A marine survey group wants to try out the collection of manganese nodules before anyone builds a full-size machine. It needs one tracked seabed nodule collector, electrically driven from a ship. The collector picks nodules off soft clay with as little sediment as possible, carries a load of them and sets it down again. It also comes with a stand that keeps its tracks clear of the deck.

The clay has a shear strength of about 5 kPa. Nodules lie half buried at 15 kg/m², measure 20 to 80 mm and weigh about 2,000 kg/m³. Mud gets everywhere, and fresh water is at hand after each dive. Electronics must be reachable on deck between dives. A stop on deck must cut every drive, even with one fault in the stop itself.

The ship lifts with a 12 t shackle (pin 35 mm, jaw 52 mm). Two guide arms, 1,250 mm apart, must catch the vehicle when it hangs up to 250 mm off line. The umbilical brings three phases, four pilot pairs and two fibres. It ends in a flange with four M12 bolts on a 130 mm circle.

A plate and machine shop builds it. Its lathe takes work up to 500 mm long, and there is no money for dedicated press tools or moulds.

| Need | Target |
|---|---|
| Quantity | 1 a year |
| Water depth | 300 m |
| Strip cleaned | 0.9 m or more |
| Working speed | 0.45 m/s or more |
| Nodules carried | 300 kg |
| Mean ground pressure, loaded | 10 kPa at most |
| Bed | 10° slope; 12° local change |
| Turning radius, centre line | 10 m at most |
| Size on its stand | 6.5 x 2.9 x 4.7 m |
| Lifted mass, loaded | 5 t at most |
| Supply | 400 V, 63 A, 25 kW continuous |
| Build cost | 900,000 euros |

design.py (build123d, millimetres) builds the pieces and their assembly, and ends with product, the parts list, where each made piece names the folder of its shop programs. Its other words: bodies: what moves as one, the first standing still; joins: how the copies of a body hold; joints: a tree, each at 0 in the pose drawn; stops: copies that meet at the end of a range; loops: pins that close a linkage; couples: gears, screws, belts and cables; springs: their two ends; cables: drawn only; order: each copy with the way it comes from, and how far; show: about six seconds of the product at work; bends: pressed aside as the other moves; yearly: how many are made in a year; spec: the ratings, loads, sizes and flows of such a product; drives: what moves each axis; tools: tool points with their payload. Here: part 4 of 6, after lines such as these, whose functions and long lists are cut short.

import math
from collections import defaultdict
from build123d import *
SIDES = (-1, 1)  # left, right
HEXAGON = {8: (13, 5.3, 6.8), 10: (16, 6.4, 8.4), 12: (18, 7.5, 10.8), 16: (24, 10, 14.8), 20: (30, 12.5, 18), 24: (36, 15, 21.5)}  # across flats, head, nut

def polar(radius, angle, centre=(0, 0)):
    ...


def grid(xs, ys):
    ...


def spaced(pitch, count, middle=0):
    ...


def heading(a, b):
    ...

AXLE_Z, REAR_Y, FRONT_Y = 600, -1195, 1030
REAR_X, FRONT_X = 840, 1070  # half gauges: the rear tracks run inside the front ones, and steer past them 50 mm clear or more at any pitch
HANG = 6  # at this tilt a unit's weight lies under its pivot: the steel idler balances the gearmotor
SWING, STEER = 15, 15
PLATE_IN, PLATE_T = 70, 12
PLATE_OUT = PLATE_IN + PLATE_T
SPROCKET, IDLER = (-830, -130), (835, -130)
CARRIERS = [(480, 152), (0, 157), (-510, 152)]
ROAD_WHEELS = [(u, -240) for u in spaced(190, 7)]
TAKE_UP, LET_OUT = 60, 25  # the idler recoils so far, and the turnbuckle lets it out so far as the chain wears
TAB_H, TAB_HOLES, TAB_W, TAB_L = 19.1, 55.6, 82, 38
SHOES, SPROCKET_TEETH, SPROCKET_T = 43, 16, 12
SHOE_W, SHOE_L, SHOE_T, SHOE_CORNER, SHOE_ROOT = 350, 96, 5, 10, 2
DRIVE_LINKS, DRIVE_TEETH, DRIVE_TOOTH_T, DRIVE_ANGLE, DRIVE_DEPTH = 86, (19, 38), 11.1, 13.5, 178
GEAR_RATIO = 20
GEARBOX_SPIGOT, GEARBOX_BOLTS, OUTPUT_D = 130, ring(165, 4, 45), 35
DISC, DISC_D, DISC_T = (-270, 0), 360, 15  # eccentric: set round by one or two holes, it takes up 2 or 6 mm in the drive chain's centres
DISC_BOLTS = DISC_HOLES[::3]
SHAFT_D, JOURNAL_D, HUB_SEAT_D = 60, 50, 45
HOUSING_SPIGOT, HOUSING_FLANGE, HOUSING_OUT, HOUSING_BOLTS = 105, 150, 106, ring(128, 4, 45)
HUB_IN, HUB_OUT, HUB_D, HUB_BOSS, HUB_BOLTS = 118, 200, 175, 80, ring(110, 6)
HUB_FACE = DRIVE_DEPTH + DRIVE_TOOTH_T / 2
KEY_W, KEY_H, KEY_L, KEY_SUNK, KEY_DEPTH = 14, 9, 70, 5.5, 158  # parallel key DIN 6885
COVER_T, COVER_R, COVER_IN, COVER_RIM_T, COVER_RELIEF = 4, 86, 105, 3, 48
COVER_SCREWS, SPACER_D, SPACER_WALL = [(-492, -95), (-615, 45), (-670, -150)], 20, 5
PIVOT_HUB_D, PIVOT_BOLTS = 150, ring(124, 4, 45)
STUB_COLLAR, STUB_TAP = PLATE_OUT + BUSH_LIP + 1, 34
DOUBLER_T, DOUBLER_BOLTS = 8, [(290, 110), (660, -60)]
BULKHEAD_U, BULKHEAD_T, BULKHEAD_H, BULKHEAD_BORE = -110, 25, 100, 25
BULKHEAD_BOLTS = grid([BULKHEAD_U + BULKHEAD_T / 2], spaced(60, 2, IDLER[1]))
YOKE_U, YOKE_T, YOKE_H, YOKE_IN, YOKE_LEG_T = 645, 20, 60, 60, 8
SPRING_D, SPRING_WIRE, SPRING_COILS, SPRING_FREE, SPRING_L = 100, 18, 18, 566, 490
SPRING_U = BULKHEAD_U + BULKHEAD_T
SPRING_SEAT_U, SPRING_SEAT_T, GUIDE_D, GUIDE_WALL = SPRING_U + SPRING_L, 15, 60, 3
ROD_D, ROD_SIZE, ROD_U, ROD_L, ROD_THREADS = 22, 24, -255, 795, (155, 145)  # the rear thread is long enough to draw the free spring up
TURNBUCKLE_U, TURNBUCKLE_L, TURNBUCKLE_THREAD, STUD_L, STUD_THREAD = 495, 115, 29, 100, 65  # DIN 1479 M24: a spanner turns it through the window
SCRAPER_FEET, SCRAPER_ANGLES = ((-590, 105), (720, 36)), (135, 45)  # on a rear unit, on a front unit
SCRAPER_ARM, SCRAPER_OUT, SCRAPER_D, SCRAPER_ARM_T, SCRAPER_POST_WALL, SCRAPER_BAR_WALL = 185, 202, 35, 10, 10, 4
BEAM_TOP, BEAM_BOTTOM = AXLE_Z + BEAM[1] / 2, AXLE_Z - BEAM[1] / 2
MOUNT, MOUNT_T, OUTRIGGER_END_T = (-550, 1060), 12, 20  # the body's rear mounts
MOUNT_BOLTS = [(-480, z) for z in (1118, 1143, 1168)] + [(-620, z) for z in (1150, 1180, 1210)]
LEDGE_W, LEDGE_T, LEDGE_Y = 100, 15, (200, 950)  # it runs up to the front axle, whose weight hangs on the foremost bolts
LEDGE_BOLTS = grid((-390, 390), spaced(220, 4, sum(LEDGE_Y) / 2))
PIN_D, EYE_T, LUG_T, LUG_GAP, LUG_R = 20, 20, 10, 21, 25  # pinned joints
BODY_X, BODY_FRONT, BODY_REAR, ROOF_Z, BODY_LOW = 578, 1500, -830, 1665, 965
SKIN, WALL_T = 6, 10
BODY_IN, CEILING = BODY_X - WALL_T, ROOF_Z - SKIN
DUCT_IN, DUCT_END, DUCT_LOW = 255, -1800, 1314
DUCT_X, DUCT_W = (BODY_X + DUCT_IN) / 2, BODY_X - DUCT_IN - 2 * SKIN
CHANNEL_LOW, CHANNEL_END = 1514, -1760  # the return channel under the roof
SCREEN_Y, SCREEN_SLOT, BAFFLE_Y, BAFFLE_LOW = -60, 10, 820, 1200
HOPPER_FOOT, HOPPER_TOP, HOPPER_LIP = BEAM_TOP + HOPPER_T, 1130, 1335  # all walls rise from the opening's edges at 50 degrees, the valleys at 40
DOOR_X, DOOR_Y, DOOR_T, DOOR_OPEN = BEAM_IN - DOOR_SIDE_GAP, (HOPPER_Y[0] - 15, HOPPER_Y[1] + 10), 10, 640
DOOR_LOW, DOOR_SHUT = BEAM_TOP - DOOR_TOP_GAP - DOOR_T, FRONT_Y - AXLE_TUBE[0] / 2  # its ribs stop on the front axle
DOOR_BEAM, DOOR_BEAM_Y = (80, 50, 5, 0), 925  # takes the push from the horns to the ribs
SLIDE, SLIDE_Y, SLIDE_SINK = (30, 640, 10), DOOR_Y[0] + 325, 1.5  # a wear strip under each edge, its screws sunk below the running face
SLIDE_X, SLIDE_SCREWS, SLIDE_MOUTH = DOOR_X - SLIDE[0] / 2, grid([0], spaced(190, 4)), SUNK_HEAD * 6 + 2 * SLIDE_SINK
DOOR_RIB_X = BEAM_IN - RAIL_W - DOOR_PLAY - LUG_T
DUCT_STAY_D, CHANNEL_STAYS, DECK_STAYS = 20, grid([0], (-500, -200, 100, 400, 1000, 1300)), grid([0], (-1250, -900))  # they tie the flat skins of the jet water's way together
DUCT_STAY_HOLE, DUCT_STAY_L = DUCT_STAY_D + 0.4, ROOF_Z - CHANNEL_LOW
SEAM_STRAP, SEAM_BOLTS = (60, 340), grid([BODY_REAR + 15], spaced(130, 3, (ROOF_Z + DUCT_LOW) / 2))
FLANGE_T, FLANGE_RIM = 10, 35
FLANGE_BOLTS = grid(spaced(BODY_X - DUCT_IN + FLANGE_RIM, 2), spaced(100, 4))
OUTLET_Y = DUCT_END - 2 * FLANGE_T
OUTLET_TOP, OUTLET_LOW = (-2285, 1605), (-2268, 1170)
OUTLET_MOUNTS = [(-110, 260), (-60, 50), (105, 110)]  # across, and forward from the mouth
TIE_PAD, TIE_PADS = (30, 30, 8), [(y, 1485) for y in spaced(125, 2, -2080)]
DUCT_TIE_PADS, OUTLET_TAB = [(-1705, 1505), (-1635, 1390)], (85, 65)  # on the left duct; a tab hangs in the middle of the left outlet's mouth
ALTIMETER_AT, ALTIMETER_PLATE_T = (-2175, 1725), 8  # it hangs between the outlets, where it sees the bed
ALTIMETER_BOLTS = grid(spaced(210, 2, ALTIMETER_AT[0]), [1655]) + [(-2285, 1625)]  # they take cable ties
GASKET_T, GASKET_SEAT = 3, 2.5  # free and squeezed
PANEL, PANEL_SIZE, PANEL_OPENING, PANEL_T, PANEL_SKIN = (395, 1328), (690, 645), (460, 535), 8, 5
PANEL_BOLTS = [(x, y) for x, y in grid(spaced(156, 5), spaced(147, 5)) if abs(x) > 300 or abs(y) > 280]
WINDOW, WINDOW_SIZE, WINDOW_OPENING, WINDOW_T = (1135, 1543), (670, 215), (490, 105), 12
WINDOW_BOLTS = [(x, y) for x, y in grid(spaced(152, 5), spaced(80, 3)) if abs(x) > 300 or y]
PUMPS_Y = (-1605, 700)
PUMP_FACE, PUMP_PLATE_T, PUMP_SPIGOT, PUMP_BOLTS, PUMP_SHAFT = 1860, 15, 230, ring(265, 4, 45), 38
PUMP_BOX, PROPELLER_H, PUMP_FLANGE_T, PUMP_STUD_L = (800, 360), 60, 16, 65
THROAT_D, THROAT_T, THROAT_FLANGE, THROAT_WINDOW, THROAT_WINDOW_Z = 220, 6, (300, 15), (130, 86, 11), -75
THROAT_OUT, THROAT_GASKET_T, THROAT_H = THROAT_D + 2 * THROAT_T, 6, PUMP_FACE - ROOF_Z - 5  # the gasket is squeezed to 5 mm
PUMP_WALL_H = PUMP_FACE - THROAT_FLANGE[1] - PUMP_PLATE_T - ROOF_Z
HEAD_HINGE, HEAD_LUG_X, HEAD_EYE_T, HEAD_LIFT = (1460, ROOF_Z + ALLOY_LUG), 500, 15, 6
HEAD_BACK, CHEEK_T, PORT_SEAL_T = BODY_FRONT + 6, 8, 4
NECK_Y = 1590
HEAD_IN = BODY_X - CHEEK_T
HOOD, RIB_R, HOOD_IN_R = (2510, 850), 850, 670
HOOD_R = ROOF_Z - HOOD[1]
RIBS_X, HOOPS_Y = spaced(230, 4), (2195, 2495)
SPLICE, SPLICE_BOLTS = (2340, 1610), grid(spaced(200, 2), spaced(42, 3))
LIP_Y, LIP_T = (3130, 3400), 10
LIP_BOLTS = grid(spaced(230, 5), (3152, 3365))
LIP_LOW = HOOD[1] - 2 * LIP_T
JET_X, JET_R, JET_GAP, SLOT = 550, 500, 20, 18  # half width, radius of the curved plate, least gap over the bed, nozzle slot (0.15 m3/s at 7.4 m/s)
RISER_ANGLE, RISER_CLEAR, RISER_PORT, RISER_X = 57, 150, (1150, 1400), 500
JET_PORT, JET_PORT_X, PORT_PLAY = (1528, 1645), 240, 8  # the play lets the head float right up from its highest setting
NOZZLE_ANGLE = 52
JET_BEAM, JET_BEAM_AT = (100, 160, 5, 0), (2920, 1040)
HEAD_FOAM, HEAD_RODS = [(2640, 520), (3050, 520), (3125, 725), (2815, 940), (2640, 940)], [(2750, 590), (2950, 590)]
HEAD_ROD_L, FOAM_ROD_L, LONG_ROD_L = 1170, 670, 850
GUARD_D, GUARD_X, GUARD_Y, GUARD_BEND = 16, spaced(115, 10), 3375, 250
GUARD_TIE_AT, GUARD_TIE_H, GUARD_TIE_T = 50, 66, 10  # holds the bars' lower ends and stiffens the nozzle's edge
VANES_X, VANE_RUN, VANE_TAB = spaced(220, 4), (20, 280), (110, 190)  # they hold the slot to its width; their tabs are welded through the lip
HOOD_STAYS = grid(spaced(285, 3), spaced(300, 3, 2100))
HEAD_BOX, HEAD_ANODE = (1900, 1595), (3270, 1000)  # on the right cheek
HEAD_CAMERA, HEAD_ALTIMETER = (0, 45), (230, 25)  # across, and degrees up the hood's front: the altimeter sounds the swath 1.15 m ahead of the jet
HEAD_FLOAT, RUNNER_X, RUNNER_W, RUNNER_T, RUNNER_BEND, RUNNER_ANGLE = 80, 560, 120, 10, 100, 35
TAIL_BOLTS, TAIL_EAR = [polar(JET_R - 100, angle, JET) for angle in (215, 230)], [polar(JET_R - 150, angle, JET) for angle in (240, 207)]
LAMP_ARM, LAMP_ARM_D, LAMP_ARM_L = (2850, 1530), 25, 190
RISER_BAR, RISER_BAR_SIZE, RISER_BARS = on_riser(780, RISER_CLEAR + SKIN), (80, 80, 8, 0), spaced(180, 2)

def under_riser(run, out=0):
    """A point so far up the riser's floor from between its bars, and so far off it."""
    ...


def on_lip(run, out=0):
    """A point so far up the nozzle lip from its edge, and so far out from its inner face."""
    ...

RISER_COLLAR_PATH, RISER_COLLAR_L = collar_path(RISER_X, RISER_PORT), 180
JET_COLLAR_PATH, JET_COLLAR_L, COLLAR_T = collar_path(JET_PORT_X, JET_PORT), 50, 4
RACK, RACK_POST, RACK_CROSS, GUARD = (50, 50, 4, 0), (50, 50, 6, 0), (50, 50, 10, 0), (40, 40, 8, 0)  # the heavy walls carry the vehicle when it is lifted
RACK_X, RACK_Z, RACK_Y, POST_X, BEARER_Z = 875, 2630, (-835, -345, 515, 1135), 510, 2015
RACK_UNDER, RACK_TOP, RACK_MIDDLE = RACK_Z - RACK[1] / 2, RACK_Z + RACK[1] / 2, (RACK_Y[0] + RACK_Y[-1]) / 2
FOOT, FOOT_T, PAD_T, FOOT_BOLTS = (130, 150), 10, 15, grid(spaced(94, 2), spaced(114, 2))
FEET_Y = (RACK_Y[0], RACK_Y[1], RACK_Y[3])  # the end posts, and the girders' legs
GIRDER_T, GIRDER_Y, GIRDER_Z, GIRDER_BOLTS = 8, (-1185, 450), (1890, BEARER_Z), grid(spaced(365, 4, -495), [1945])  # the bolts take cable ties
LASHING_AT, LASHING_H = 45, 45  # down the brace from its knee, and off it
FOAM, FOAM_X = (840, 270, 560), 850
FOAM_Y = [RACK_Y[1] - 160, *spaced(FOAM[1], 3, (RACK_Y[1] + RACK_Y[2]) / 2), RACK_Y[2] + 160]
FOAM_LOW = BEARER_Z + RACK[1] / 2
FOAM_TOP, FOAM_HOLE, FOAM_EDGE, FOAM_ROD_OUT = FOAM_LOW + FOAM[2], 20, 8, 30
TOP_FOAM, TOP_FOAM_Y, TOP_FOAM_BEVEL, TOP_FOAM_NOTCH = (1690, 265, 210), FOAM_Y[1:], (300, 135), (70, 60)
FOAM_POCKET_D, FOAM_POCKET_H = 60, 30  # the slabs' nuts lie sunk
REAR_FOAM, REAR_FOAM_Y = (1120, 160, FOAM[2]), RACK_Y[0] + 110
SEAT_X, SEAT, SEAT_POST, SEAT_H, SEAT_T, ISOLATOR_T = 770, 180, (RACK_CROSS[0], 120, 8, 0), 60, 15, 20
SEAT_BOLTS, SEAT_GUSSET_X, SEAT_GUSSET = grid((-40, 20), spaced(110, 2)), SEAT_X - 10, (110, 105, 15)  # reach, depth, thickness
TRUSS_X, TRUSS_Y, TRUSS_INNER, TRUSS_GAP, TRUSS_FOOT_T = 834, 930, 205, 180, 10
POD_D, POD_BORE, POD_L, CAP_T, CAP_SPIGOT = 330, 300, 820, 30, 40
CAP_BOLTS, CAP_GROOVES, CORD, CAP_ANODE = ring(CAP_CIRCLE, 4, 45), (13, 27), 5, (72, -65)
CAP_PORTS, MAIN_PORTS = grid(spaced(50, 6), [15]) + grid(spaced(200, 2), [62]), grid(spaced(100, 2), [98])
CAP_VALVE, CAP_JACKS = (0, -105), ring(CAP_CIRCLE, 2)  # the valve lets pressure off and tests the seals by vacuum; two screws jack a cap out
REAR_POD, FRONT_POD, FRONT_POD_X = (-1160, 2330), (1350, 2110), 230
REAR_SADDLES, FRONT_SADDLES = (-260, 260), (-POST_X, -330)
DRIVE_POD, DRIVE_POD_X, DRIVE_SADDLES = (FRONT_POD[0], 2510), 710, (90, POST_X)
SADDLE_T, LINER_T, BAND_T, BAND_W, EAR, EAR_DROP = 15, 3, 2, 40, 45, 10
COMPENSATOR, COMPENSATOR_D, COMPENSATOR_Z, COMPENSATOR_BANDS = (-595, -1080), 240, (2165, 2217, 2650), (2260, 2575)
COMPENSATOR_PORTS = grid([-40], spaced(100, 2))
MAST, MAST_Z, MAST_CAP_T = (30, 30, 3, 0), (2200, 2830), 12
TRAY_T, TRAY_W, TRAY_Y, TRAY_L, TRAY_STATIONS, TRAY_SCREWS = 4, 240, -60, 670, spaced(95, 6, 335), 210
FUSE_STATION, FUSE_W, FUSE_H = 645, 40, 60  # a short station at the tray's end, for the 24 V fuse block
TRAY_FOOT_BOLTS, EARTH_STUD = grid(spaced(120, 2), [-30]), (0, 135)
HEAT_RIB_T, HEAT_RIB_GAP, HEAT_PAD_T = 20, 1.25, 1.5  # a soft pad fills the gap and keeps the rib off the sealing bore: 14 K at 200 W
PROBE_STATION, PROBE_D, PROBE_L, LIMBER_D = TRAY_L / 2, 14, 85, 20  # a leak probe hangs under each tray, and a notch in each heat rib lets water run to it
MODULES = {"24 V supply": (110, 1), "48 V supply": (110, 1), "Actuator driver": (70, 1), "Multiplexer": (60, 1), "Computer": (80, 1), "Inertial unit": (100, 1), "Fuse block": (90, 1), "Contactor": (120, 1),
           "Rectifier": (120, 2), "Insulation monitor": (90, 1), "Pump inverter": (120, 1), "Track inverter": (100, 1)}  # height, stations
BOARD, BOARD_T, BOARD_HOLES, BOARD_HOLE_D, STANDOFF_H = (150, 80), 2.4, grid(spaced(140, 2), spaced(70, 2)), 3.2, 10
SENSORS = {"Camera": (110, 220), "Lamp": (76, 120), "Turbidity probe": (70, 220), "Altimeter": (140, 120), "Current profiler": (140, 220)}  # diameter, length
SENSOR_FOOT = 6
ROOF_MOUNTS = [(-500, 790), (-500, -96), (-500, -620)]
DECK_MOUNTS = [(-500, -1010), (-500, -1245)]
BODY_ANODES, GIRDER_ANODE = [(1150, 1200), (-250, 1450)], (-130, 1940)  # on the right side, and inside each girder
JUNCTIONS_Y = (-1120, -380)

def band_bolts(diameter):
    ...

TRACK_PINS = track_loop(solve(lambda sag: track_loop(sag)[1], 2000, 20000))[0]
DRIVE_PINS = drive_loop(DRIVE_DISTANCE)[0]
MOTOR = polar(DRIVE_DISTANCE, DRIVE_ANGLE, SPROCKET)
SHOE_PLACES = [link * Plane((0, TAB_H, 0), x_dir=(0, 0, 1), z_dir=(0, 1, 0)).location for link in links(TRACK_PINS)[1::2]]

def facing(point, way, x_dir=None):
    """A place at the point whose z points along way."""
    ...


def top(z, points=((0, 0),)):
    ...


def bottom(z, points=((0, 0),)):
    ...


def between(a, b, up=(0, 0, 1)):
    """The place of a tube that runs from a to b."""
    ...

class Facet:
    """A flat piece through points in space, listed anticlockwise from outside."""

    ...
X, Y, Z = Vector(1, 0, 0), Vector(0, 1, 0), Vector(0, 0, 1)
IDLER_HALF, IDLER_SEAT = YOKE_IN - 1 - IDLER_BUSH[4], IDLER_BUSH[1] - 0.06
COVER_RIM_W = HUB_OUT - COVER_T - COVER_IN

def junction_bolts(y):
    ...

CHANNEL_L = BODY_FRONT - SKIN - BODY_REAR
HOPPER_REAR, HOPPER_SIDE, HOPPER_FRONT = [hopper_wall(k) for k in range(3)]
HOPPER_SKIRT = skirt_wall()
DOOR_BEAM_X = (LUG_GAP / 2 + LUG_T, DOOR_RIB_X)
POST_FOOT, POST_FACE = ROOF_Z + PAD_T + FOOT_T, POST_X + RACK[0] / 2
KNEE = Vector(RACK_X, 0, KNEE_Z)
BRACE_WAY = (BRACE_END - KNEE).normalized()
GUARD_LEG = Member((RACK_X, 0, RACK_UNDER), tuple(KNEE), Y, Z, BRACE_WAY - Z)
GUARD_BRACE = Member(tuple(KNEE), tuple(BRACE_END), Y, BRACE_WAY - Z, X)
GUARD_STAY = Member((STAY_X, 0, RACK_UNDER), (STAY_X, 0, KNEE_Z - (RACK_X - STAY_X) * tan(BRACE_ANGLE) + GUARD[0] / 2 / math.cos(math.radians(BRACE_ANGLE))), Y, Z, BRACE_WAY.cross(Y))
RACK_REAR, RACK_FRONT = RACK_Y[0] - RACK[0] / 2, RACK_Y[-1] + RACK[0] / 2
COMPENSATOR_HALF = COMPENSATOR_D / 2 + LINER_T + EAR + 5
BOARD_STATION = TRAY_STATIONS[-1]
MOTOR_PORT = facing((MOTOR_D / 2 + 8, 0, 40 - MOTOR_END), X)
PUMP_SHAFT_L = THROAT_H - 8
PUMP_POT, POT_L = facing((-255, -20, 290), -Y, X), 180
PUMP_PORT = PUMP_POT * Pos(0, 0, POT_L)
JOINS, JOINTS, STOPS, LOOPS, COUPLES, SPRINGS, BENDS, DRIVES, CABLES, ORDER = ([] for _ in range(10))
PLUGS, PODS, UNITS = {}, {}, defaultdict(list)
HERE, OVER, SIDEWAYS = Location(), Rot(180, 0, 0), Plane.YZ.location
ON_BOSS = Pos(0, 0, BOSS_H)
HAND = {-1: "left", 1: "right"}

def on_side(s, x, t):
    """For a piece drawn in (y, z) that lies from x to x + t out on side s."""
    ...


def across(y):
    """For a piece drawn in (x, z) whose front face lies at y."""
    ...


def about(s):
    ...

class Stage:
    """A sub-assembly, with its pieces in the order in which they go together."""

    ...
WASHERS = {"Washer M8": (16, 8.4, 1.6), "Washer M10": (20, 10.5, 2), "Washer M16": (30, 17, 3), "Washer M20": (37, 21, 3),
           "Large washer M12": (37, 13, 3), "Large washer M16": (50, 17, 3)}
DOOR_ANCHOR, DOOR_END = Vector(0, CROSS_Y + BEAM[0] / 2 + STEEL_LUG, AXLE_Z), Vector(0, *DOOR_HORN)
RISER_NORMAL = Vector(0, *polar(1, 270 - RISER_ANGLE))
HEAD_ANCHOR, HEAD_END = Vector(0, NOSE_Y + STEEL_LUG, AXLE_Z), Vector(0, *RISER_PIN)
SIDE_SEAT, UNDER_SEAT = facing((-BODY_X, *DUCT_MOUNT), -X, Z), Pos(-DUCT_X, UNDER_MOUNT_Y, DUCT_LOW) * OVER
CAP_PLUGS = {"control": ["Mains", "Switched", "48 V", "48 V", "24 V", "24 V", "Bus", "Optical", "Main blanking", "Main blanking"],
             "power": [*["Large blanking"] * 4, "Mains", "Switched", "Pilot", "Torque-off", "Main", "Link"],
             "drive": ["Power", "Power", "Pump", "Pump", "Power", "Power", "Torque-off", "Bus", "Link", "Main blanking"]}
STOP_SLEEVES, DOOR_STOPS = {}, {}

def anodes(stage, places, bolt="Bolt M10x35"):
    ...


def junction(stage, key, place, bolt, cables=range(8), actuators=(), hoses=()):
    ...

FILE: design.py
def lay_track(machine, s, front):
    """One track unit, built on its inner plate."""
    gauge, y, carrier = (FRONT_X, FRONT_Y, "frame") if front else (REAR_X, REAR_Y, "steer")
    name = f"{'front' if front else 'rear'} {HAND[s]}"
    track, slide, shaft, output, rotor = (f"{name} {what}" for what in ("track", "tensioner", "sprocket", "pinion", "rotor"))
    origin, out = Pos(s * gauge, y, AXLE_Z) * Rot(HANG, 0, 0) * SIDEWAYS, Z * s
    unit = Stage(name + " unit", track, origin)
    aside = lambda what, body: Stage(f"{name} {what}", body, origin)
    level = lambda depth, t: Pos(0, 0, min(s * depth, s * (depth + t)))
    spot = lambda p, depth=0, face=1, turn=0: Pos(*p, s * face * depth) * Rot(0, 0, turn) * Rot(90 - 90 * s * face, 0, 0)
    spots = lambda points, depth, face=1: [spot(p, depth, face) for p in points]
    foot, pins = SCRAPER_FEET[front], [*ROAD_WHEELS, *CARRIERS, *SCRAPER_FEET]
    plain_pins = [p for p in pins if p != foot]

    def bearing(face):
        block = aside("outer bearing" if face > 0 else "inner bearing", track)
        housing = block.fit("Bearing housing", spot(SPROCKET, 0, face))
        block.fit("Sprocket bush", spot(SPROCKET, PLATE_IN, face) * OVER, travel=50, press=housing)
        unit.take(block, out * face, 160)
        unit.bolts("Bolt M8x20", [spot(SPROCKET, 0, face) * p for p in top(PLATE_OUT + 10, HOUSING_BOLTS)])

    plate = unit.fit("Side plate", level(-PLATE_OUT, PLATE_T))
    hub = unit.fit("Pivot hub", spot((0, 0)))
    unit.bolts("Bolt M10x30", spots(PIVOT_BOLTS, PLATE_OUT, -1))
    unit.several("Wheel pin", spots(pins, 0))
    unit.bolts("Bolt M12x35", spots(plain_pins, PLATE_OUT, -1), "Large washer M12")
    for k, p in enumerate(ROAD_WHEELS + CARRIERS):
        unit.joint(f"{name} wheel {k + 1}", track, (*p, 0), -Z)
    unit.put([unit.copy("Wheel", spot(p), f"{name} wheel {k + 1}") for k, p in enumerate(ROAD_WHEELS + CARRIERS)], out, 160)

    yoke, v = aside("yoke", slide), IDLER[1]
    along = lambda u, way: facing((u, v, 0), way, Z)
    bar = yoke.fit("Yoke bar", along(YOKE_U, X))
    for face in SIDES:
        yoke.fit("Yoke leg", Pos(0, 0, min(face * YOKE_IN, face * (YOKE_IN + YOKE_LEG_T))), Z * face, weld=bar)
    yoke.fit("Weld stud", along(YOKE_U + YOKE_T - STUD_L, X), -X, 40, weld=bar)
    yoke.fit("Turnbuckle", along(TURNBUCKLE_U, X), -X, 60)
    pack, guide, nut = aside("spring pack", slide), aside("spring guide", slide), HEXAGON[ROD_SIZE][2]
    pack.fit("Tension rod", along(ROD_U, X))
    seat = guide.fit("Spring seat", along(SPRING_SEAT_U, X))
    sleeve = guide.fit("Spring guide", along(SPRING_SEAT_U, -X), weld=seat)
    pack.take(guide, X, SPRING_L + 100)
    for u in (SPRING_SEAT_U + SPRING_SEAT_T, TURNBUCKLE_U - nut):
        pack.fit("Nut M24", along(u, X), travel=130)
    spring = pack.fit("Recoil spring", along(SPRING_U, X), -X, SPRING_SEAT_U - ROD_U + 10, track)
    bulkhead = pack.fit("Bulkhead", along(BULKHEAD_U + BULKHEAD_T / 2, -X), travel=180, body=track)
    nuts = [pack.fit("Nut M24", along(BULKHEAD_U - k * nut, -X), travel=160) for k in range(2)]
    yoke.take(pack, -X, 60)
    bushed = aside("idler wheel", name + " idler")
    idler = bushed.fit("Idler", spot(IDLER))
    idler_hub = bushed.fit("Idler hub", spot(IDLER), weld=idler)
    for face in SIDES:
        bushed.fit("Idler bush", spot(IDLER, IDLER_HALF, face), travel=50, press=idler_hub)
    yoke.take(bushed, X, 250)
    yoke.fit("Idler axle", spot(IDLER), travel=180)
    unit.take(yoke, out, 180)
    unit.bolts("Bolt M10x30", spots(BULKHEAD_BOLTS, PLATE_OUT, -1))

    bearing(-1)
    spindle, phase = aside("spindle", shaft), heading(SPROCKET, DRIVE_PINS[2])
    keyed = spot(SPROCKET, turn=phase)
    journal = spindle.fit("Sprocket shaft", keyed)
    sprocket = spindle.fit("Track sprocket", Pos(*SPROCKET, -SPROCKET_T / 2) * Rot(0, 0, heading(SPROCKET, TRACK_PINS[1])), -out, 160, weld=journal)
    unit.take(spindle, out, 220)
    unit.fit("Side plate", level(PLATE_IN, PLATE_T), out, 160)
    unit.bolts("Bolt M10x30", spots(PIVOT_BOLTS + BULKHEAD_BOLTS, PLATE_OUT))
    unit.bolts("Bolt M12x35", spots(plain_pins, PLATE_OUT), "Large washer M12")
    unit.fit("Doubler", level(PLATE_OUT, DOUBLER_T), out)
    unit.bolts("Bolt M10x20", spots(DOUBLER_BOLTS, PLATE_OUT + DOUBLER_T))
    bearing(1)
    for face in SIDES:
        unit.fit("Bush", spot((0, 0), PLATE_OUT, face), press=hub)
        unit.fit("Idler cap", spot(IDLER, PLATE_OUT + 0.5, face), body=slide)
        unit.bolts("Bolt M12x30", [spot(IDLER, PLATE_OUT + 8.5, face)], body=slide)
    anodes(unit, spots(DOUBLER_BOLTS, PLATE_OUT, -1))

    unit.fit("Key", keyed * facing((HUB_SEAT_D / 2 - KEY_SUNK, 0, KEY_DEPTH), X, Z), travel=30, body=shaft)
    wheel = aside("chain wheel", shaft)
    wheel.fit("Drive hub", keyed)
    chain_wheel = wheel.fit("Chain wheel", keyed * Pos(0, 0, HUB_FACE), -out)
    wheel.bolts("Bolt M10x30", [keyed * p for p in top(HUB_OUT, HUB_BOLTS)])
    unit.take(wheel, out, 100)
    unit.fit("Hub washer", spot(SPROCKET, HUB_OUT), body=shaft)
    unit.bolts("Bolt M12x30", [spot(SPROCKET, HUB_OUT + 5)], body=shaft)
    for disc, face in (("Outer disc", 1), ("Inner disc", -1)):
        unit.fit(disc, level(PLATE_OUT if face > 0 else -PLATE_OUT - DISC_T, DISC_T), out * face, 150)
        unit.bolts("Bolt M8x25", spots(DISC_BOLTS, PLATE_OUT + DISC_T, face))
    case, turned_to = spot(MOTOR, PLATE_OUT, turn=90), spot(MOTOR, PLATE_OUT, turn=heading(MOTOR, min(DRIVE_PINS, key=lambda p: -p[0])))
    gearmotor = unit.put([unit.copy("Gearbox case", case), unit.copy("Gearbox output", turned_to, output), unit.copy("Track motor", case), unit.copy("Track rotor", case, rotor)], -out, 320)
    unit.bolts("Bolt M10x30", [case * p for p in top(DISC_T, GEARBOX_BOLTS)])
    pinion = unit.fit("Drive pinion", turned_to * Pos(0, 0, HUB_FACE - PLATE_OUT), body=output)
    unit.fit("Hub washer", spot(MOTOR, HUB_FACE), body=output)
    unit.bolts("Bolt M12x30", [spot(MOTOR, HUB_FACE + 5)], body=output)
    drive_chain = unit.wrap("Drive chain", level(DRIVE_DEPTH, 0))
    unit.several("Cover spacer", spots(COVER_SCREWS, PLATE_OUT), 130)
    cover = aside("cover", track)
    cover.fit("Cover rim", level(COVER_IN + COVER_RIM_W / 2, 0), -out, weld=cover.fit("Drive cover", level(HUB_OUT - COVER_T, COVER_T)))
    unit.take(cover, out, 120)
    unit.bolts("Screw M8x130", spots(COVER_SCREWS, HUB_OUT))
    unit.plug(name, "Power plug", case * MOTOR_PORT)

    track_chain = unit.wrap("Track chain", HERE)
    for place in SHOE_PLACES:
        unit.fit("Shoe", place, travel=60)
        unit.bolts("Bolt M10x16", [place * p for p in top(SHOE_T, grid(spaced(TAB_HOLES, 2), [0]))])
    scraper, arm = aside("scraper", track), Pos(*foot, 0) * Rot(0, 0, SCRAPER_ANGLES[front])
    bar = scraper.fit("Scraper bar", arm * Pos(SCRAPER_ARM, 0, -SCRAPER_OUT))
    for face in SIDES:
        unit.fit("Scraper post", spot(foot, PLATE_OUT, face), travel=130)
        scraper.fit("Scraper arm", arm * Pos(0, 0, min(face * SCRAPER_OUT, face * (SCRAPER_OUT + SCRAPER_ARM_T))), Z * face, weld=bar)
    unit.take(scraper, Plane(arm).x_dir, 250)
    for face in SIDES:
        unit.bolts("Bolt M12x160", [spot(foot, SCRAPER_OUT + SCRAPER_ARM_T, face)])

    machine.take(unit, X * s, 520)
    cap = facing((s * (gauge + STUB_COLLAR), y, AXLE_Z), X * s)
    machine.fit("Pivot cap", cap, travel=120, body=carrier)
    machine.bolts("Bolt M16x40", [cap * Pos(0, 0, 12)], body=carrier)

    unit.joint(track, carrier, (0, 0, 0), Z, range=[-SWING - HANG, SWING - HANG], holds_by="load")
    unit.joint(slide, track, (*IDLER, 0), X, "slide", range=[-TAKE_UP, 0])
    for body, on, p in ((shaft, track, SPROCKET), (output, track, MOTOR), (rotor, track, MOTOR), (name + " idler", slide, IDLER)):
        unit.joint(body, on, (*p, 0), -Z)
    STOPS.extend({"joint": track, "at": end * SWING - HANG, "between": [plate, STOP_SLEEVES[s, y]]} for end in SIDES)
    STOPS.extend([{"joint": slide, "at": 0, "between": [nuts[0], bulkhead]}, {"joint": slide, "at": -TAKE_UP, "between": [sleeve, bulkhead]}])
    SPRINGS.append({"copy": spring, "from": [track, unit.point((SPRING_U, v, 0))], "to": [slide, unit.point((SPRING_SEAT_U, v, 0))]})
    COUPLES.extend([{"follows": output, "drive": shaft, "between": [pinion, chain_wheel], "belt": drive_chain},
                    {"follows": name + " idler", "drive": shaft, "between": [idler, sprocket], "belt": track_chain},
                    {"follows": rotor, "drive": output, "ratio": GEAR_RATIO, "between": [gearmotor[3], gearmotor[1]], "unit": True}])
    DRIVES.append({"joint": shaft, "by": gearmotor[2:], "rated": 300, "peak": 600, "speed": 225})


def lay_door(machine):
    door = Stage("hopper door", "door")
    leaf = door.fit("Door", Pos(0, 0, DOOR_LOW))
    for s in SIDES:
        horn = door.fit("Door horn", on_side(s, LUG_GAP / 2, LUG_T), -Z, weld=leaf)
        beam = door.fit("Door beam", Pos(s * sum(DOOR_BEAM_X) / 2, DOOR_BEAM_Y, DOOR_LOW - DOOR_BEAM[1] / 2), -Z, weld=[leaf, horn])
        rib = door.fit("Door rib", on_side(s, DOOR_RIB_X, LUG_T), -Z, weld=[leaf, beam])
    for s in SIDES:
        under = Pos(s * SLIDE_X, SLIDE_Y, DOOR_LOW) * OVER
        door.fit("Door slide", under)
        door.bolts("Sunk screw M6x16", [under * p for p in top(SLIDE[2] - SLIDE_SINK, SLIDE_SCREWS)])
    machine.take(door, Z, 120)
    machine.joint("door", "frame", (0, sum(DOOR_Y) / 2, DOOR_LOW), -Y, "slide", range=[0, DOOR_OPEN])
    STOPS.extend([{"joint": "door", "at": 0, "between": [rib, DOOR_STOPS["shut"]]}, {"joint": "door", "at": DOOR_OPEN, "between": [leaf, DOOR_STOPS[1]]}])
    machine.actuator("door", DOOR_ANCHOR, DOOR_END, X, -Z, name="Door actuator")
    machine.pin(DOOR_END, X, "door")

def lay_body(machine):
    body = Stage("body")
    left = body.fit("Body side", on_side(-1, BODY_IN, WALL_T))
    floor = body.fit("Body floor", SIDEWAYS, weld=left)
    wall = body.fit("Front wall", across(BODY_FRONT), X, weld=left)
    screen = body.fit("Screen", across(SCREEN_Y), X, weld=[left, floor])
    baffle = body.fit("Baffle", across(BAFFLE_Y), X, weld=left)
    sides = [left, body.fit("Body side", on_side(1, BODY_IN, WALL_T), weld=[floor, wall, screen, baffle])]
    channel = body.fit("Return channel", across(BODY_REAR + CHANNEL_L / 2), Z, 200, weld=[wall, screen, baffle])
    rear_wall = body.fit("Rear wall", across(BODY_REAR + SKIN), weld=[channel, floor])
    roof = body.fit("Roof", Pos(0, 0, CEILING), weld=[*sides, wall, channel])
    walls = []
    for s, side in zip(SIDES, sides):
        inner = body.fit("Duct wall", on_side(s, DUCT_IN, SKIN), -Y, weld=[rear_wall, channel])
        duct = body.fit("Duct floor", Pos(s * DUCT_X, 0, DUCT_LOW), -Y, weld=[inner, floor])
        walls.append([inner, body.fit("Duct wall", on_side(s, BODY_X - SKIN, SKIN), -Y, weld=[duct, side]), duct])
    inners = [duct[0] for duct in walls]
    tail = body.fit("Channel floor", Pos(0, 0, CHANNEL_LOW), -Y, 1000, weld=[*inners, channel])
    body.fit("Channel end", across(CHANNEL_END), weld=[*inners, tail])
    deck = body.fit("Rear deck", Pos(0, 0, CEILING), weld=[roof, *walls[0][:2], *walls[1][:2]])
    body.several("Duct stay", top(ROOF_Z, CHANNEL_STAYS), DUCT_STAY_L + 10, weld=[roof, channel])
    body.several("Duct stay", top(ROOF_Z, DECK_STAYS), DUCT_STAY_L + 10, weld=[deck, tail])
    mouths = [Pos(s * DUCT_X, DUCT_END, (ROOF_Z + DUCT_LOW) / 2) * Plane.XZ.location for s in SIDES]
    for mouth, duct in zip(mouths, walls):
        body.fit("Duct flange", mouth, weld=[*duct, deck])

    shelf = body.fit("Hopper shelf", Pos(0, 0, HOPPER_TOP - 2 * SKIN), -Z, 200, weld=[wall, *sides])
    hopper = Stage("hopper")
    flange = hopper.fit("Hopper flange", Pos(0, 0, BEAM_TOP))
    pair = lambda facet: (Facet(*[(-x, y, z) for x, y, z in facet.points]).place * Pos(0, 0, -SKIN), facet.place)
    for side, place in zip(sides, pair(HOPPER_SKIRT)):  # before the walls, while the torch reaches their feet from inside
        hopper.fit("Hopper skirt", place, Z, weld=[flange, side])
    rear = hopper.fit("Hopper rear", HOPPER_REAR.place, Z, weld=[flange, screen])
    flanks = [hopper.fit("Hopper side", place, Z, HOPPER_TOP - HOPPER_FOOT, weld=[flange, side, rear]) for side, place in zip(sides, pair(HOPPER_SIDE))]
    hopper.fit("Hopper front", HOPPER_FRONT.place, Y, weld=[flange, *flanks, shelf])
    body.take(hopper, -Z, 12, onward=[[0, 190, -240]])  # in over the floor's step and under the shelf, then straight up
    for s in SIDES:
        body.fork("Alloy lug", Vector(s * HEAD_LUG_X, *HEAD_HINGE), X, Z, roof)
        for y in FEET_Y:
            body.fit("Rack pad", Pos(s * POST_X, y, ROOF_Z), weld=roof)

    for skin, mounts, y in ((deck, DECK_MOUNTS, JUNCTIONS_Y[0]), (roof, ROOF_MOUNTS, JUNCTIONS_Y[1])):
        body.several("Boss", top(ROOF_Z, mounts + junction_bolts(y)), weld=skin)
    anode_seats = [facing((BODY_X, *p), X) for p in BODY_ANODES]
    body.several("Boss", anode_seats, weld=sides[1])
    body.several("Tie pad", [facing((-BODY_X, *p), -X, Y) for p in DUCT_TIE_PADS], weld=walls[0][1])
    body.fit("Boss", SIDE_SEAT, weld=walls[0][1])
    body.fit("Boss", UNDER_SEAT, weld=walls[0][2])

    rear_pump, front_pump = [Pos(0, y, ROOF_Z) for y in PUMPS_Y]
    middle = rear_pump * Pos(0, 0, PUMP_WALL_H / 2)
    pump_box = [body.fit("Pump box wall", middle * about(s) * across(SKIN - PUMP_BOX[1] / 2), Z, weld=deck) for s in SIDES]
    pump_box += [body.fit("Pump box end", middle * on_side(s, PUMP_BOX[0] / 2 - SKIN, SKIN), X * s, weld=[deck, *pump_box]) for s in SIDES]
    body.fit("Pump box top", rear_pump * Pos(0, 0, PUMP_WALL_H), weld=pump_box)
    body.fit("Intake top", front_pump * Pos(0, 0, PUMP_WALL_H), weld=body.fit("Intake screen", front_pump, weld=roof))

    anodes(body, [seat * ON_BOSS for seat in anode_seats], "Bolt M10x40")
    seal = body.fit("Port seal", across(BODY_FRONT + PORT_SEAL_T), Y, glue=wall)

    for s, mouth in zip(SIDES, mouths):
        outward = lambda p, x: facing((s * x, *p), X * s, Y)
        body.fit("Mount lug", on_side(s, BODY_IN - MOUNT_T, MOUNT_T), X * -s)
        body.bolts("Bolt M10x20", [outward(p, BODY_X) for p in MOUNT_BOLTS])
        body.fit("Seam strap", on_side(s, BODY_X, SKIN), X * s)
        body.bolts("Bolt M8x16", [outward(p, BODY_X + SKIN) for p in SEAM_BOLTS])
        seat = outward(PANEL, BODY_X + GASKET_SEAT)
        body.fit("Panel gasket", outward(PANEL, BODY_X))
        body.fit("Panel", seat)
        body.fit("Panel frame", seat * Pos(0, 0, PANEL_SKIN))
        body.bolts("Bolt M8x25", [seat * p for p in top(PANEL_SKIN + PANEL_T, PANEL_BOLTS)])
        body.fit("Window gasket", outward(WINDOW, BODY_X))
        body.fit("Window", outward(WINDOW, BODY_X + GASKET_SEAT))
        body.bolts("Bolt M8x25", [outward(WINDOW, BODY_X + GASKET_SEAT) * p for p in top(WINDOW_T, WINDOW_BOLTS)], "Washer M8")

        outlet = Stage(f"{HAND[s]} outlet")
        rim = outlet.fit("Duct flange", mouth * Pos(0, 0, FLANGE_T))
        cheeks = [outlet.fit("Outlet side", on_side(s, x, SKIN), -Y, weld=rim) for x in (DUCT_IN, BODY_X - SKIN)]
        lintel = outlet.fit("Outlet top", outlet_top(s) * Pos(0, 0, -SKIN), weld=[rim, *cheeks])
        for place in outlet_seats(s).values():
            outlet.fit("Boss", place, weld=lintel)
        if s < 0:
            outlet.several("Tie pad", [outward(p, BODY_X) for p in TIE_PADS], weld=cheeks[1])
            outlet.fit("Outlet tab", outlet_top(s) * Pos(0, 0, -SKIN) * across(2 * SKIN), -Z, weld=lintel)
        else:
            outlet.fit("Altimeter plate", on_side(s, DUCT_IN - ALTIMETER_PLATE_T, ALTIMETER_PLATE_T), -X, weld=cheeks[0])
        outlet.fit("Outlet floor", Pos(s * DUCT_X, *OUTLET_LOW) * Rot(heading(OUTLET_LOW, (OUTLET_Y, DUCT_LOW)), 0, 0), -Z, weld=[rim, *cheeks])
        body.take(outlet, -Y, 100)
        body.bolts("Bolt M8x30", [mouth * p for p in top(2 * FLANGE_T, FLANGE_BOLTS)])
        body.several("Lock nut M8", [mouth * p for p in bottom(0, FLANGE_BOLTS)], 15)

    machine.take(body, Z, 700)
    machine.bolts("Bolt M12x40", bottom(BEAM_TOP - LEDGE_T, LEDGE_BOLTS))
    for s, row in zip(SIDES, (LEDGE_BOLTS[:4], LEDGE_BOLTS[4:])):  # in from the side, under the skirt: a spanner holds each while its bolt is driven from below
        machine.thread_in("Lock nut M12", top(HOPPER_FOOT, row), [0, 0, 16], [s * 60, 0, 0])
    for s in SIDES:
        machine.bolts("Bolt M20x35", [facing((s * BODY_IN, *MOUNT), X * s)], "Washer M20")
    return seal


def outlet_top(s):
    return Pos(s * DUCT_X, *OUTLET_TOP) * Rot(heading(OUTLET_TOP, (OUTLET_Y, ROOF_Z)), 0, 0)


def outlet_seats(s):
    """One lamp hangs in the mouth of the right outlet, whose altimeter has a plate of its own."""
    return {k: outlet_top(s) * (bottom(-SKIN, [p]) if (s, k) == (1, 1) else top(0, [p]))[0] for k, p in enumerate(OUTLET_MOUNTS) if (s, k) != (1, 0)}


def lay_pump(machine, name, y, turn):
    pump, face = Stage(name + " unit"), Pos(0, y, PUMP_FACE) * Rot(0, 0, turn)
    motor, _, rotor = pump.put([pump.copy("Pump motor", face), pump.copy("Pump connector", face * PUMP_POT), pump.copy("Pump rotor", face, name)], Z, 0)
    end = face * Pos(0, 0, -PUMP_SHAFT_L)
    pump.fit("Propeller", end, -Z, body=name)
    pump.fit("Hub washer", end * OVER, body=name)
    pump.bolts("Bolt M12x30", [end * OVER * Pos(0, 0, 5)], body=name)
    casing = Stage(name + " throat")
    throat = casing.fit("Throat", face)
    casing.fit("Throat gasket", face * bottom(-THROAT_H)[0], glue=throat)
    machine.several("Pump stud", [face * p for p in top(PUMP_STUD_L - THROAT_FLANGE[1] - PUMP_PLATE_T, PUMP_BOLTS)], 30)
    machine.take(casing, Z, 250)
    machine.take(pump, Z, 250)
    for p in top(PUMP_FLANGE_T, PUMP_BOLTS):
        machine.fit("Lock nut M12", face * p, travel=22)
    machine.plug(name, "Pump plug", face * PUMP_PORT)
    machine.joint(name, "frame", face.position, Z)
    DRIVES.append({"joint": name, "by": [motor, rotor], "rated": 49, "peak": 95, "speed": 8700})


def lay_head(machine, seal):
    head = Stage("hood", "head")
    left = head.fit("Cheek", on_side(-1, HEAD_IN, CHEEK_T))
    back = head.fit("Head back", across(HEAD_BACK + SKIN), X, weld=left)
    skins = [head.fit(name, SIDEWAYS, weld=[left, back]) for name in ("Hood liner", "Riser roof", "Riser floor", "Hood")]
    liner, roof, floor, hood = skins
    neck = head.fit("Neck wall", across(NECK_Y - SKIN), X, weld=[left, liner, roof])
    cheeks = [left, head.fit("Cheek", on_side(1, HEAD_IN, CHEEK_T), weld=[back, neck, *skins])]
    bars = [head.fit("Riser bar", facing((0, *under_riser(run, RISER_BAR_SIZE[1] / 2)), -RISER_NORMAL, X), RISER_NORMAL, weld=[floor, *cheeks]) for run in RISER_BARS]
    for s in SIDES:
        head.fit("Riser lug", on_side(s, LUG_GAP / 2, LUG_T), RISER_NORMAL, weld=bars)
    for name, port, length in (("Riser collar", RISER_PORT, RISER_COLLAR_L), ("Jet collar", JET_PORT, JET_COLLAR_L)):
        middle = Pos(0, 0, sum(port) / 2) * across(HEAD_BACK - length / 2)
        lower = head.fit(name, middle, weld=back)
        BENDS.extend([seal, half] for half in (lower, head.fit(name, middle * about(-1), weld=[back, lower])))
    head.several("Duct stay", top(ROOF_Z, HOOD_STAYS), DUCT_STAY_L + 10, weld=[hood, liner])
    head.fit("Hood flange", Pos(0, 0, HOOD[1] - LIP_T), -Z, weld=[hood, liner, *cheeks])
    for x in RIBS_X:
        head.fit("Hood rib", Pos(x - CHEEK_T / 2, *HOOD) * SIDEWAYS, Y + Z, weld=hood)
    for y in HOOPS_Y:
        head.fit("Hood hoop", across(y), Z, 250, weld=cheeks)
    arms = []
    for s, cheek in zip(SIDES, cheeks):
        head.fit("Head eye", on_side(s, HEAD_LUG_X - HEAD_EYE_T / 2, HEAD_EYE_T), Z, weld=hood)
        arms.append(facing((s * BODY_X, *LAMP_ARM), X * s, Z * s))
        head.fit("Lamp arm", arms[-1], weld=cheek)
    box_seat, anode_seat = [facing((BODY_X, *p), X, Y) for p in (HEAD_BOX, HEAD_ANODE)]
    camera_seat, height_seat = [facing((x, *polar(HOOD_R, angle, HOOD)), (0, *polar(1, angle)), X) for x, angle in (HEAD_CAMERA, HEAD_ALTIMETER)]
    head.several("Boss", [anode_seat, *[box_seat * p for p in top(0, junction_bolts(0))]], weld=cheeks[1])
    for seat in (camera_seat, height_seat):
        head.fit("Boss", seat, weld=hood)
    anodes(head, [anode_seat * ON_BOSS], "Bolt M10x40")
    for s in SIDES:
        splice = facing((s * BODY_X, *SPLICE), X * s, Y)
        head.fit("Splice plate", splice)
        head.bolts("Bolt M8x16", [splice * p for p in top(CHEEK_T, SPLICE_BOLTS)])

    jet = Stage("jet unit", "head")
    flange = jet.fit("Jet flange", Pos(0, 0, LIP_LOW))
    curve, outward = jet.fit("Jet plate", SIDEWAYS, -Z, weld=flange), Vector(0, *polar(1, -NOZZLE_ANGLE))
    vanes = jet.put([jet.copy("Nozzle vane", Pos(x - SKIN / 2, 0, 0) * SIDEWAYS, weld=curve) for x in VANES_X], outward, 100)
    lip = jet.fit("Nozzle lip", SIDEWAYS, outward, weld=[flange, *vanes])
    tie = jet.fit("Guard tie", facing((0, *on_lip(GUARD_TIE_AT, SKIN + GUARD_TIE_H / 2)), outward.cross(X), X), outward, weld=lip)
    flanks = [jet.fit("Jet cheek", on_side(s, JET_X, SKIN), X * s, weld=[flange, curve, lip, tie]) for s in SIDES]
    jet.fit("Jet beam", Pos(0, *JET_BEAM_AT), weld=flanks, travel=200)
    for x in GUARD_X:
        jet.fit("Guard bar", Pos(x, 0, 0) * SIDEWAYS, Y, weld=[flange, tie])
    for s, flank in zip(SIDES, flanks):
        jet.fit("Runner", Pos(s * RUNNER_X, 0, 0) * SIDEWAYS, -Z, weld=flank)
    jet.fit("Head foam", SIDEWAYS, Z / 2 - Y, 900)
    jet.put([jet.copy("Foam pad", facing((s * JET_X, *p), X * -s)) for s, p in grid(SIDES, HEAD_RODS)], Z, 750)
    jet.several("Head rod", [facing((HEAD_ROD_L / 2, *p), X) for p in HEAD_RODS], HEAD_ROD_L)
    for s in SIDES:
        jet.bolts("Lock nut M16", [facing((s * (JET_X + SKIN), *p), X * s) for p in HEAD_RODS], "Washer M16")
    head.take(jet, -Z, 900)
    for row in (LIP_BOLTS[0::2], LIP_BOLTS[1::2]):
        head.bolts("Bolt M16x45", top(HOOD[1], row))
    head.thread_in("Lock nut M16", bottom(LIP_LOW, LIP_BOLTS[0::2]), [0, 0, -30], [0, -60, 0], [0, -70, 380], [1300, 0, 0])
    head.bolts("Lock nut M16", bottom(LIP_LOW, LIP_BOLTS[1::2]))
    for s in SIDES:
        tail = lambda x, way: [facing((s * x, *p), X * way) for p in TAIL_BOLTS]
        head.put([head.copy("Tail spacer", place) for place in tail(JET_X + SKIN, s)], Z, 200)
        head.bolts("Bolt M16x60", tail(BODY_X, s), "Large washer M16")
        for name, x in (("Large washer M16", JET_X), ("Lock nut M16", JET_X - WASHERS["Large washer M16"][2])):
            head.thread_in(name, tail(x, -s), [-s * 60, 0, 0], [0, 0, 400], [s * 500, 0, 0])
    for s, arm in zip(SIDES, arms):
        head.sensor(f"{HAND[s]} head lamp", "Lamp", arm * Pos(0, 0, LAMP_ARM_L), -35 * s, 0)
    head.sensor("head height", "Altimeter", height_seat * ON_BOSS, 180, 0)
    head.sensor("head camera", "Camera", camera_seat * ON_BOSS, 180, -15)
    junction(head, "head box", box_seat * ON_BOSS, "Bolt M10x25", cables=(1, 3, 5, 6, 7))

    machine.joint("head", "frame", (0, *HEAD_HINGE), X, range=[0, HEAD_LIFT])
    line = (HEAD_END - HEAD_ANCHOR).normalized()
    machine.actuator("head", HEAD_ANCHOR, HEAD_END, -X, -Z, (Vector(0, *HEAD_HINGE) - HEAD_ANCHOR).cross(line).length, "Head actuator")
    machine.take(head, Y, 400)
    for s in SIDES:
        machine.pin(Vector(s * HEAD_LUG_X, *HEAD_HINGE), X * s)
    machine.pin(HEAD_END, -X, "head")


def lay_sensors(machine):
    for key, y in zip(("deck box", "roof box"), JUNCTIONS_Y):
        junction(machine, key, Pos(0, y, ROOF_Z) * ON_BOSS, "Bolt M10x25")
    aims = [("Lamp", -60, 20), ("Turbidity probe", -20, 0), ("Turbidity probe", -30, 0), ("Lamp", -70, 25), ("Altimeter", -65, 0)]
    for k, (p, aim) in enumerate(zip(ROOF_MOUNTS + DECK_MOUNTS, aims)):
        machine.sensor(("roof", k), aim[0], Pos(*p, ROOF_Z) * ON_BOSS, *aim[1:])
    machine.sensor("side", "Current profiler", SIDE_SEAT * ON_BOSS, 200, 0)
    machine.sensor("under", "Camera", UNDER_SEAT * ON_BOSS, -20, -20)
    aims = {-1: [("Lamp", 200, -25), ("Camera", 0, 30), ("Turbidity probe", 5, 25)],
            1: [None, ("Lamp", 180, 0, ([0, 0, -130], [0, -600, 0])), ("Current profiler", 0, 212)]}
    for s in SIDES:
        for k, seat in outlet_seats(s).items():
            machine.sensor(("outlet", s, k), aims[s][k][0], seat * ON_BOSS, *aims[s][k][1:])
    d, length = SENSORS["Altimeter"]
    can = facing((DUCT_IN - ALTIMETER_PLATE_T - SENSOR_FOOT - d / 2, *ALTIMETER_AT), -Z, -X)
    machine.fit("Altimeter", can, -X, 40)
    machine.bolts("Bolt M10x20", [facing((DUCT_IN, *ALTIMETER_AT), X)])
    machine.bolts("Bolt M8x16", [facing((DUCT_IN - ALTIMETER_PLATE_T, *p), -X) for p in ALTIMETER_BOLTS])
    machine.plug(("outlet", 1, 0), "Signal plug", can * bottom(-length / 2)[0])


def sealed_cap(stage, name, place):
    cap = stage.fit(name, place)
    for z in CAP_GROOVES:
        stage.wrap("O-ring", place * Pos(0, 0, CAP_T + z), press=cap)


def lay_housing(name, origin, modules):
    """Electronics on a tray that hangs from the connector cap, in a tube with a blank cap."""
    pod, inside = Stage(name + " housing", "frame", origin), CAP_T + CAP_SPIGOT
    tray, PODS[name] = facing((0, 0, inside), -X, Z), origin
    sealed_cap(pod, "Connector cap", HERE)
    pod.fit("Tray", tray, Z)
    pod.bolts("Screw M8x20", top(inside + TRAY_T, TRAY_FOOT_BOLTS))
    pod.bolts("Screw M6x10", top(inside, [EARTH_STUD]))
    pod.fit("Leak probe", tray * facing((PROBE_STATION, TRAY_Y, 0), -Y), travel=20)
    deck = lambda x: tray * facing((x, TRAY_Y + TRAY_T, 0), Y, Z)
    stations = list(TRAY_STATIONS)
    for module in modules:
        height, count = MODULES[module]
        own, stations = stations[:count], stations[count:]
        seat = deck(sum(own) / count)
        for x in own:
            place = Pos(0, 0, inside + x - HEAT_RIB_T / 2)
            pod.fit("Heat pad", place, -Y, glue=pod.fit("Heat rib", place, -Y))
        pod.fit(module, seat)
        pod.bolts("Screw M5x16", [deck(x) * p for x in own for p in top(3, grid(spaced(TRAY_SCREWS, 2), [0]))])
        UNITS[name].append((TRAY_Y + TRAY_T + height, inside + own[0] - 20, inside + own[-1] + 15))  # its top, and its rows of terminals in and out
    if name == "control":
        pod.fit("24 V fuse block", deck(FUSE_STATION))
        pod.bolts("Screw M5x16", [deck(FUSE_STATION) * p for p in top(3, grid(spaced(TRAY_SCREWS, 2), [0]))])
        UNITS[name].append((TRAY_Y + TRAY_T + FUSE_H, inside + FUSE_STATION, inside + FUSE_STATION))
    if name == "power":
        board = deck(BOARD_STATION) * about(-1)
        pod.several("Standoff", [board * p for p in top(0, BOARD_HOLES)], 20)
        pod.fit("Safety board", board * Pos(0, 0, STANDOFF_H))
        pod.bolts("Screw M3x8", [board * p for p in top(STANDOFF_H + BOARD_T, BOARD_HOLES)])
    for k, port in reversed(list(enumerate(bottom(0, CAP_PORTS + MAIN_PORTS)))):
        pod.plug((name, k), CAP_PLUGS[name][k] + " plug", port)
    pod.fit("Relief valve", bottom(0, [CAP_VALVE])[0], travel=30)
    anodes(pod, bottom(0, [CAP_ANODE]), "Bolt M10x40")
    shell = Stage(name + " tube", "frame", origin)
    halves = [shell.fit("Housing tube", Pos(0, 0, CAP_T))]
    halves.append(shell.fit("Housing tube", Pos(0, 0, POD_L - CAP_T) * OVER, Z, weld=halves[0]))
    pod.take(shell, Z, POD_L)
    pod.bolts("Screw M6x40", bottom(0, CAP_BOLTS))
    end, far = Stage(name + " end cap", "frame", origin), Pos(0, 0, POD_L) * OVER
    sealed_cap(end, "Blank cap", far)
    pod.take(end, Z, 60)
    pod.bolts("Screw M6x40", top(POD_L, CAP_BOLTS))
    return pod, halves


def strap(stage, kind, diameter, saddle, liner):
    stage.fit(kind + " band", saddle, Plane(saddle).y_dir, diameter / 2 + 40, clamp=liner)
    stage.bolts("Bolt M8x16", [saddle * facing((x, BAND_T - EAR_DROP, 0), Y) for x in band_bolts(diameter)])

def lay_rack(machine):
    rack = Stage("rack")
    rail = lambda s: between((s * RACK_X, RACK_REAR, RACK_Z), (s * RACK_X, RACK_FRONT, RACK_Z))
    left = rack.fit("Rack side rail", rail(-1))
    crosses = [rack.fit("Rack cross rail", Pos(0, y, RACK_Z), X, weld=left) for y in RACK_Y]
    rails = [left, rack.fit("Rack side rail", rail(1), X, weld=crosses)]
    upright = lambda s, y, low: between((s * POST_X, y, low), (s * POST_X, y, RACK_UNDER), X * s)
    posts, feet = {}, []
    for s, side in zip(SIDES, rails):
        for y, cross in zip(RACK_Y, crosses):
            end = y in RACK_Y[::3]
            posts[s, y] = rack.fit("Rack post" if end else "Rack strut", upright(s, y, POST_FOOT if end else FOAM_LOW), -Z, weld=cross)
            corner = Pos(0, y, 0) * about(s)
            leg = rack.fit("Guard leg", corner * GUARD_LEG.place, -Z, weld=side)
            brace = rack.fit("Guard brace", corner * GUARD_BRACE.place, -Z, weld=[leg, posts[s, y]])
            if y == RACK_Y[0]:
                rack.fit("Guard stay", corner * GUARD_STAY.place, -Y, weld=[cross, brace])
                under = BRACE_WAY.cross(Y)
                rack.fit("Lashing eye", corner * facing(KNEE + BRACE_WAY * LASHING_AT + under * (GUARD[0] / 2 + LASHING_H) + Y * LUG_T / 2, -Y, BRACE_WAY), -Z, weld=brace)
            if end:
                feet.append(Pos(s * POST_X, y, POST_FOOT - FOOT_T))
                rack.fit("Rack foot", feet[-1], -Z, weld=posts[s, y])
                seat = rack.fit("Seat post", between((s * SEAT_X, y, RACK_TOP), (s * SEAT_X, y, RACK_TOP + SEAT_H), X * s), Z, weld=cross)
                table = rack.fit("Seat plate", seat_place(s, y, RACK_TOP + SEAT_H), weld=seat)
                inward = Pos(s * SEAT_GUSSET_X, y, RACK_TOP + SEAT_H) * about(-math.copysign(1, y)) * SIDEWAYS
                rack.fit("Seat gusset", inward * Pos(SEAT_POST[0] / 2, 0, -SEAT_GUSSET[2] / 2), Y * -y, weld=[cross, seat, table])
        bearer = rack.fit("Bearer", between((s * POST_X, RACK_Y[0], BEARER_Z), (s * POST_X, RACK_Y[-1], BEARER_Z)), X * s, weld=[posts[s, y] for y in RACK_Y])
        girder = rack.fit("Girder", on_side(s, POST_FACE, GIRDER_T), X * s, weld=[bearer, posts[s, RACK_Y[0]]])
        feet.append(Pos(s * POST_X, FEET_Y[1], POST_FOOT - FOOT_T))
        rack.fit("Rack foot", feet[-1], -Z, weld=girder)
    lows = [rack.fit("Rack low rail", Pos(0, y, BEARER_Z), Y * y, weld=[posts[s, y] for s in SIDES]) for y in RACK_Y[::3]]
    rear = [facing((x, *REAR_POD), X, Z) for x in REAR_SADDLES]
    front = [facing((x, *FRONT_POD), -X, Z) for x in FRONT_SADDLES]
    raised = [facing((x, *DRIVE_POD), -X, Z) for x in DRIVE_SADDLES]
    upper = [facing((*COMPENSATOR, z), Z, -X) for z in COMPENSATOR_BANDS]
    centred = Pos(0, 0, -SADDLE_T / 2)
    for saddle in rear:
        rack.fit("Rear saddle", saddle * centred, -Y, weld=[crosses[0], lows[0]])
    for saddle, x in zip(front, FRONT_SADDLES):
        rack.fit("Front saddle", saddle * centred, Y, weld=posts[x / POST_X, RACK_Y[-1]] if abs(x) == POST_X else [crosses[-1], lows[-1]])
    strut = rack.fit("Rack strut", between((DRIVE_SADDLES[0], RACK_Y[-1], FOAM_LOW), (DRIVE_SADDLES[0], RACK_Y[-1], RACK_UNDER), X), Y, weld=[crosses[-1], lows[-1]])
    for saddle, post in zip(raised, (strut, posts[1, RACK_Y[-1]])):
        rack.fit("Drive saddle", saddle * centred, Y, weld=[post, crosses[-1]])
    cradles = [rack.fit("Compensator saddle", saddle * centred, -Y, weld=posts[-1, RACK_Y[0]]) for saddle in upper]
    mast = (COMPENSATOR[0] - COMPENSATOR_HALF - MAST[0] / 2, COMPENSATOR[1] + 40)
    rack.fit("Mast cap", Pos(*mast, MAST_Z[1]), weld=rack.fit("Mast", between((*mast, MAST_Z[0]), (*mast, MAST_Z[1]), X), -X, weld=cradles))
    rack.fit("Beacon", Pos(*mast, MAST_Z[1] + MAST_CAP_T))
    PLUGS["beacon"] = ("frame", facing((mast[0] - 45, mast[1], MAST_Z[1] + MAST_CAP_T + 30), -X))
    for s in SIDES:
        anodes(rack, [facing((s * POST_FACE, *GIRDER_ANODE), X * -s)])
        for y in FOAM_Y:
            rack.fit("Short foam block" if y == FOAM_Y[-1] else "Foam block", Pos(s * POST_X, y, FOAM_LOW) * about(s), X * s, FOAM[0] + 80)
        rack.bolts("Bolt M10x16", [facing((s * (POST_FACE + GIRDER_T), *p), X * s) for p in GIRDER_BOLTS])
    rack.fit("Rear foam block", Pos(0, REAR_FOAM_Y, FOAM_LOW), travel=700)
    rack.several("Top foam block", top(FOAM_TOP, grid([0], TOP_FOAM_Y)), 100)
    for name, length, ys, z in (("Foam rod", FOAM_ROD_L, (REAR_FOAM_Y, FOAM_Y[0]), FOAM_TOP), ("Long foam rod", LONG_ROD_L, TOP_FOAM_Y, FOAM_TOP + TOP_FOAM[2] - FOAM_POCKET_H)):
        rods = grid((-POST_X, POST_X), ys)
        rack.several(name, top(z + FOAM_ROD_OUT, rods), length)
        rack.bolts("Lock nut M16", top(z, rods), "Large washer M16")
        rack.bolts("Lock nut M16", bottom(FOAM_LOW - RACK[1], rods), "Washer M16")
    machine.take(rack, Z, 800)
    for foot, p in grid(feet, top(FOOT_T, FOOT_BOLTS)):
        seat = foot * p
        machine.fit("Washer M10", seat, travel=30)
        head, x = seat * Pos(0, 0, WASHERS["Washer M10"][2]), seat.position.X
        if abs(x) < POST_X and foot.position.Y == FEET_Y[1]:  # behind a girder's leg: it comes from the stern, under the buoyancy
            machine.thread_in("Bolt M10x25", [head], [0, 0, 230], [-x / 2, 0, 0], [0, -2200, 0])
        else:
            machine.bolts("Bolt M10x25", [head])

    pods = [("control", facing((POD_L / 2, *REAR_POD), -X, -Y), rear, ["24 V supply", "48 V supply", "Actuator driver", "Multiplexer", "Computer", "Inertial unit"]),
            ("power", facing((-FRONT_POD_X, *FRONT_POD), -X, -Y), front, ["Fuse block", "Contactor", "Rectifier", "Insulation monitor"]),
            ("drive", facing((DRIVE_POD_X, *DRIVE_POD), -X, -Y), raised, ["Pump inverter"] * 2 + ["Track inverter"] * 4)]
    for name, origin, saddles, modules in pods:
        pod, halves = lay_housing(name, origin, modules)
        liners = [pod.wrap("Housing liner", place, glue=halves[place.position.Z > POD_L / 2]) for place in [origin.inverse() * saddle for saddle in saddles]]
        if name == "control":
            pod.wrap("Housing liner", Pos(0, 0, POD_L / 2), glue=halves)
        machine.take(pod, Plane(saddles[0]).y_dir, 200)
        for saddle, liner in zip(saddles, liners):
            strap(machine, "Housing", POD_D, saddle, liner)
    bladder = Stage("compensator")
    can = bladder.fit("Compensator", Pos(*COMPENSATOR, 0))
    liners = [bladder.wrap("Compensator liner", saddle, glue=can) for saddle in upper]
    for k, port in enumerate(bottom(COMPENSATOR_Z[0], COMPENSATOR_PORTS)):
        bladder.plug(("compensator", k), "Hose coupling" if k else "Signal plug", Pos(*COMPENSATOR, 0) * port)
    machine.take(bladder, -Y, 200)
    for saddle, liner in zip(upper, liners):
        strap(machine, "Compensator", COMPENSATOR_D, saddle, liner)


def seat_place(s, y, z):
    return Pos(s * SEAT_X, RACK_MIDDLE + math.copysign(TRUSS_Y, y), z) * about(s)
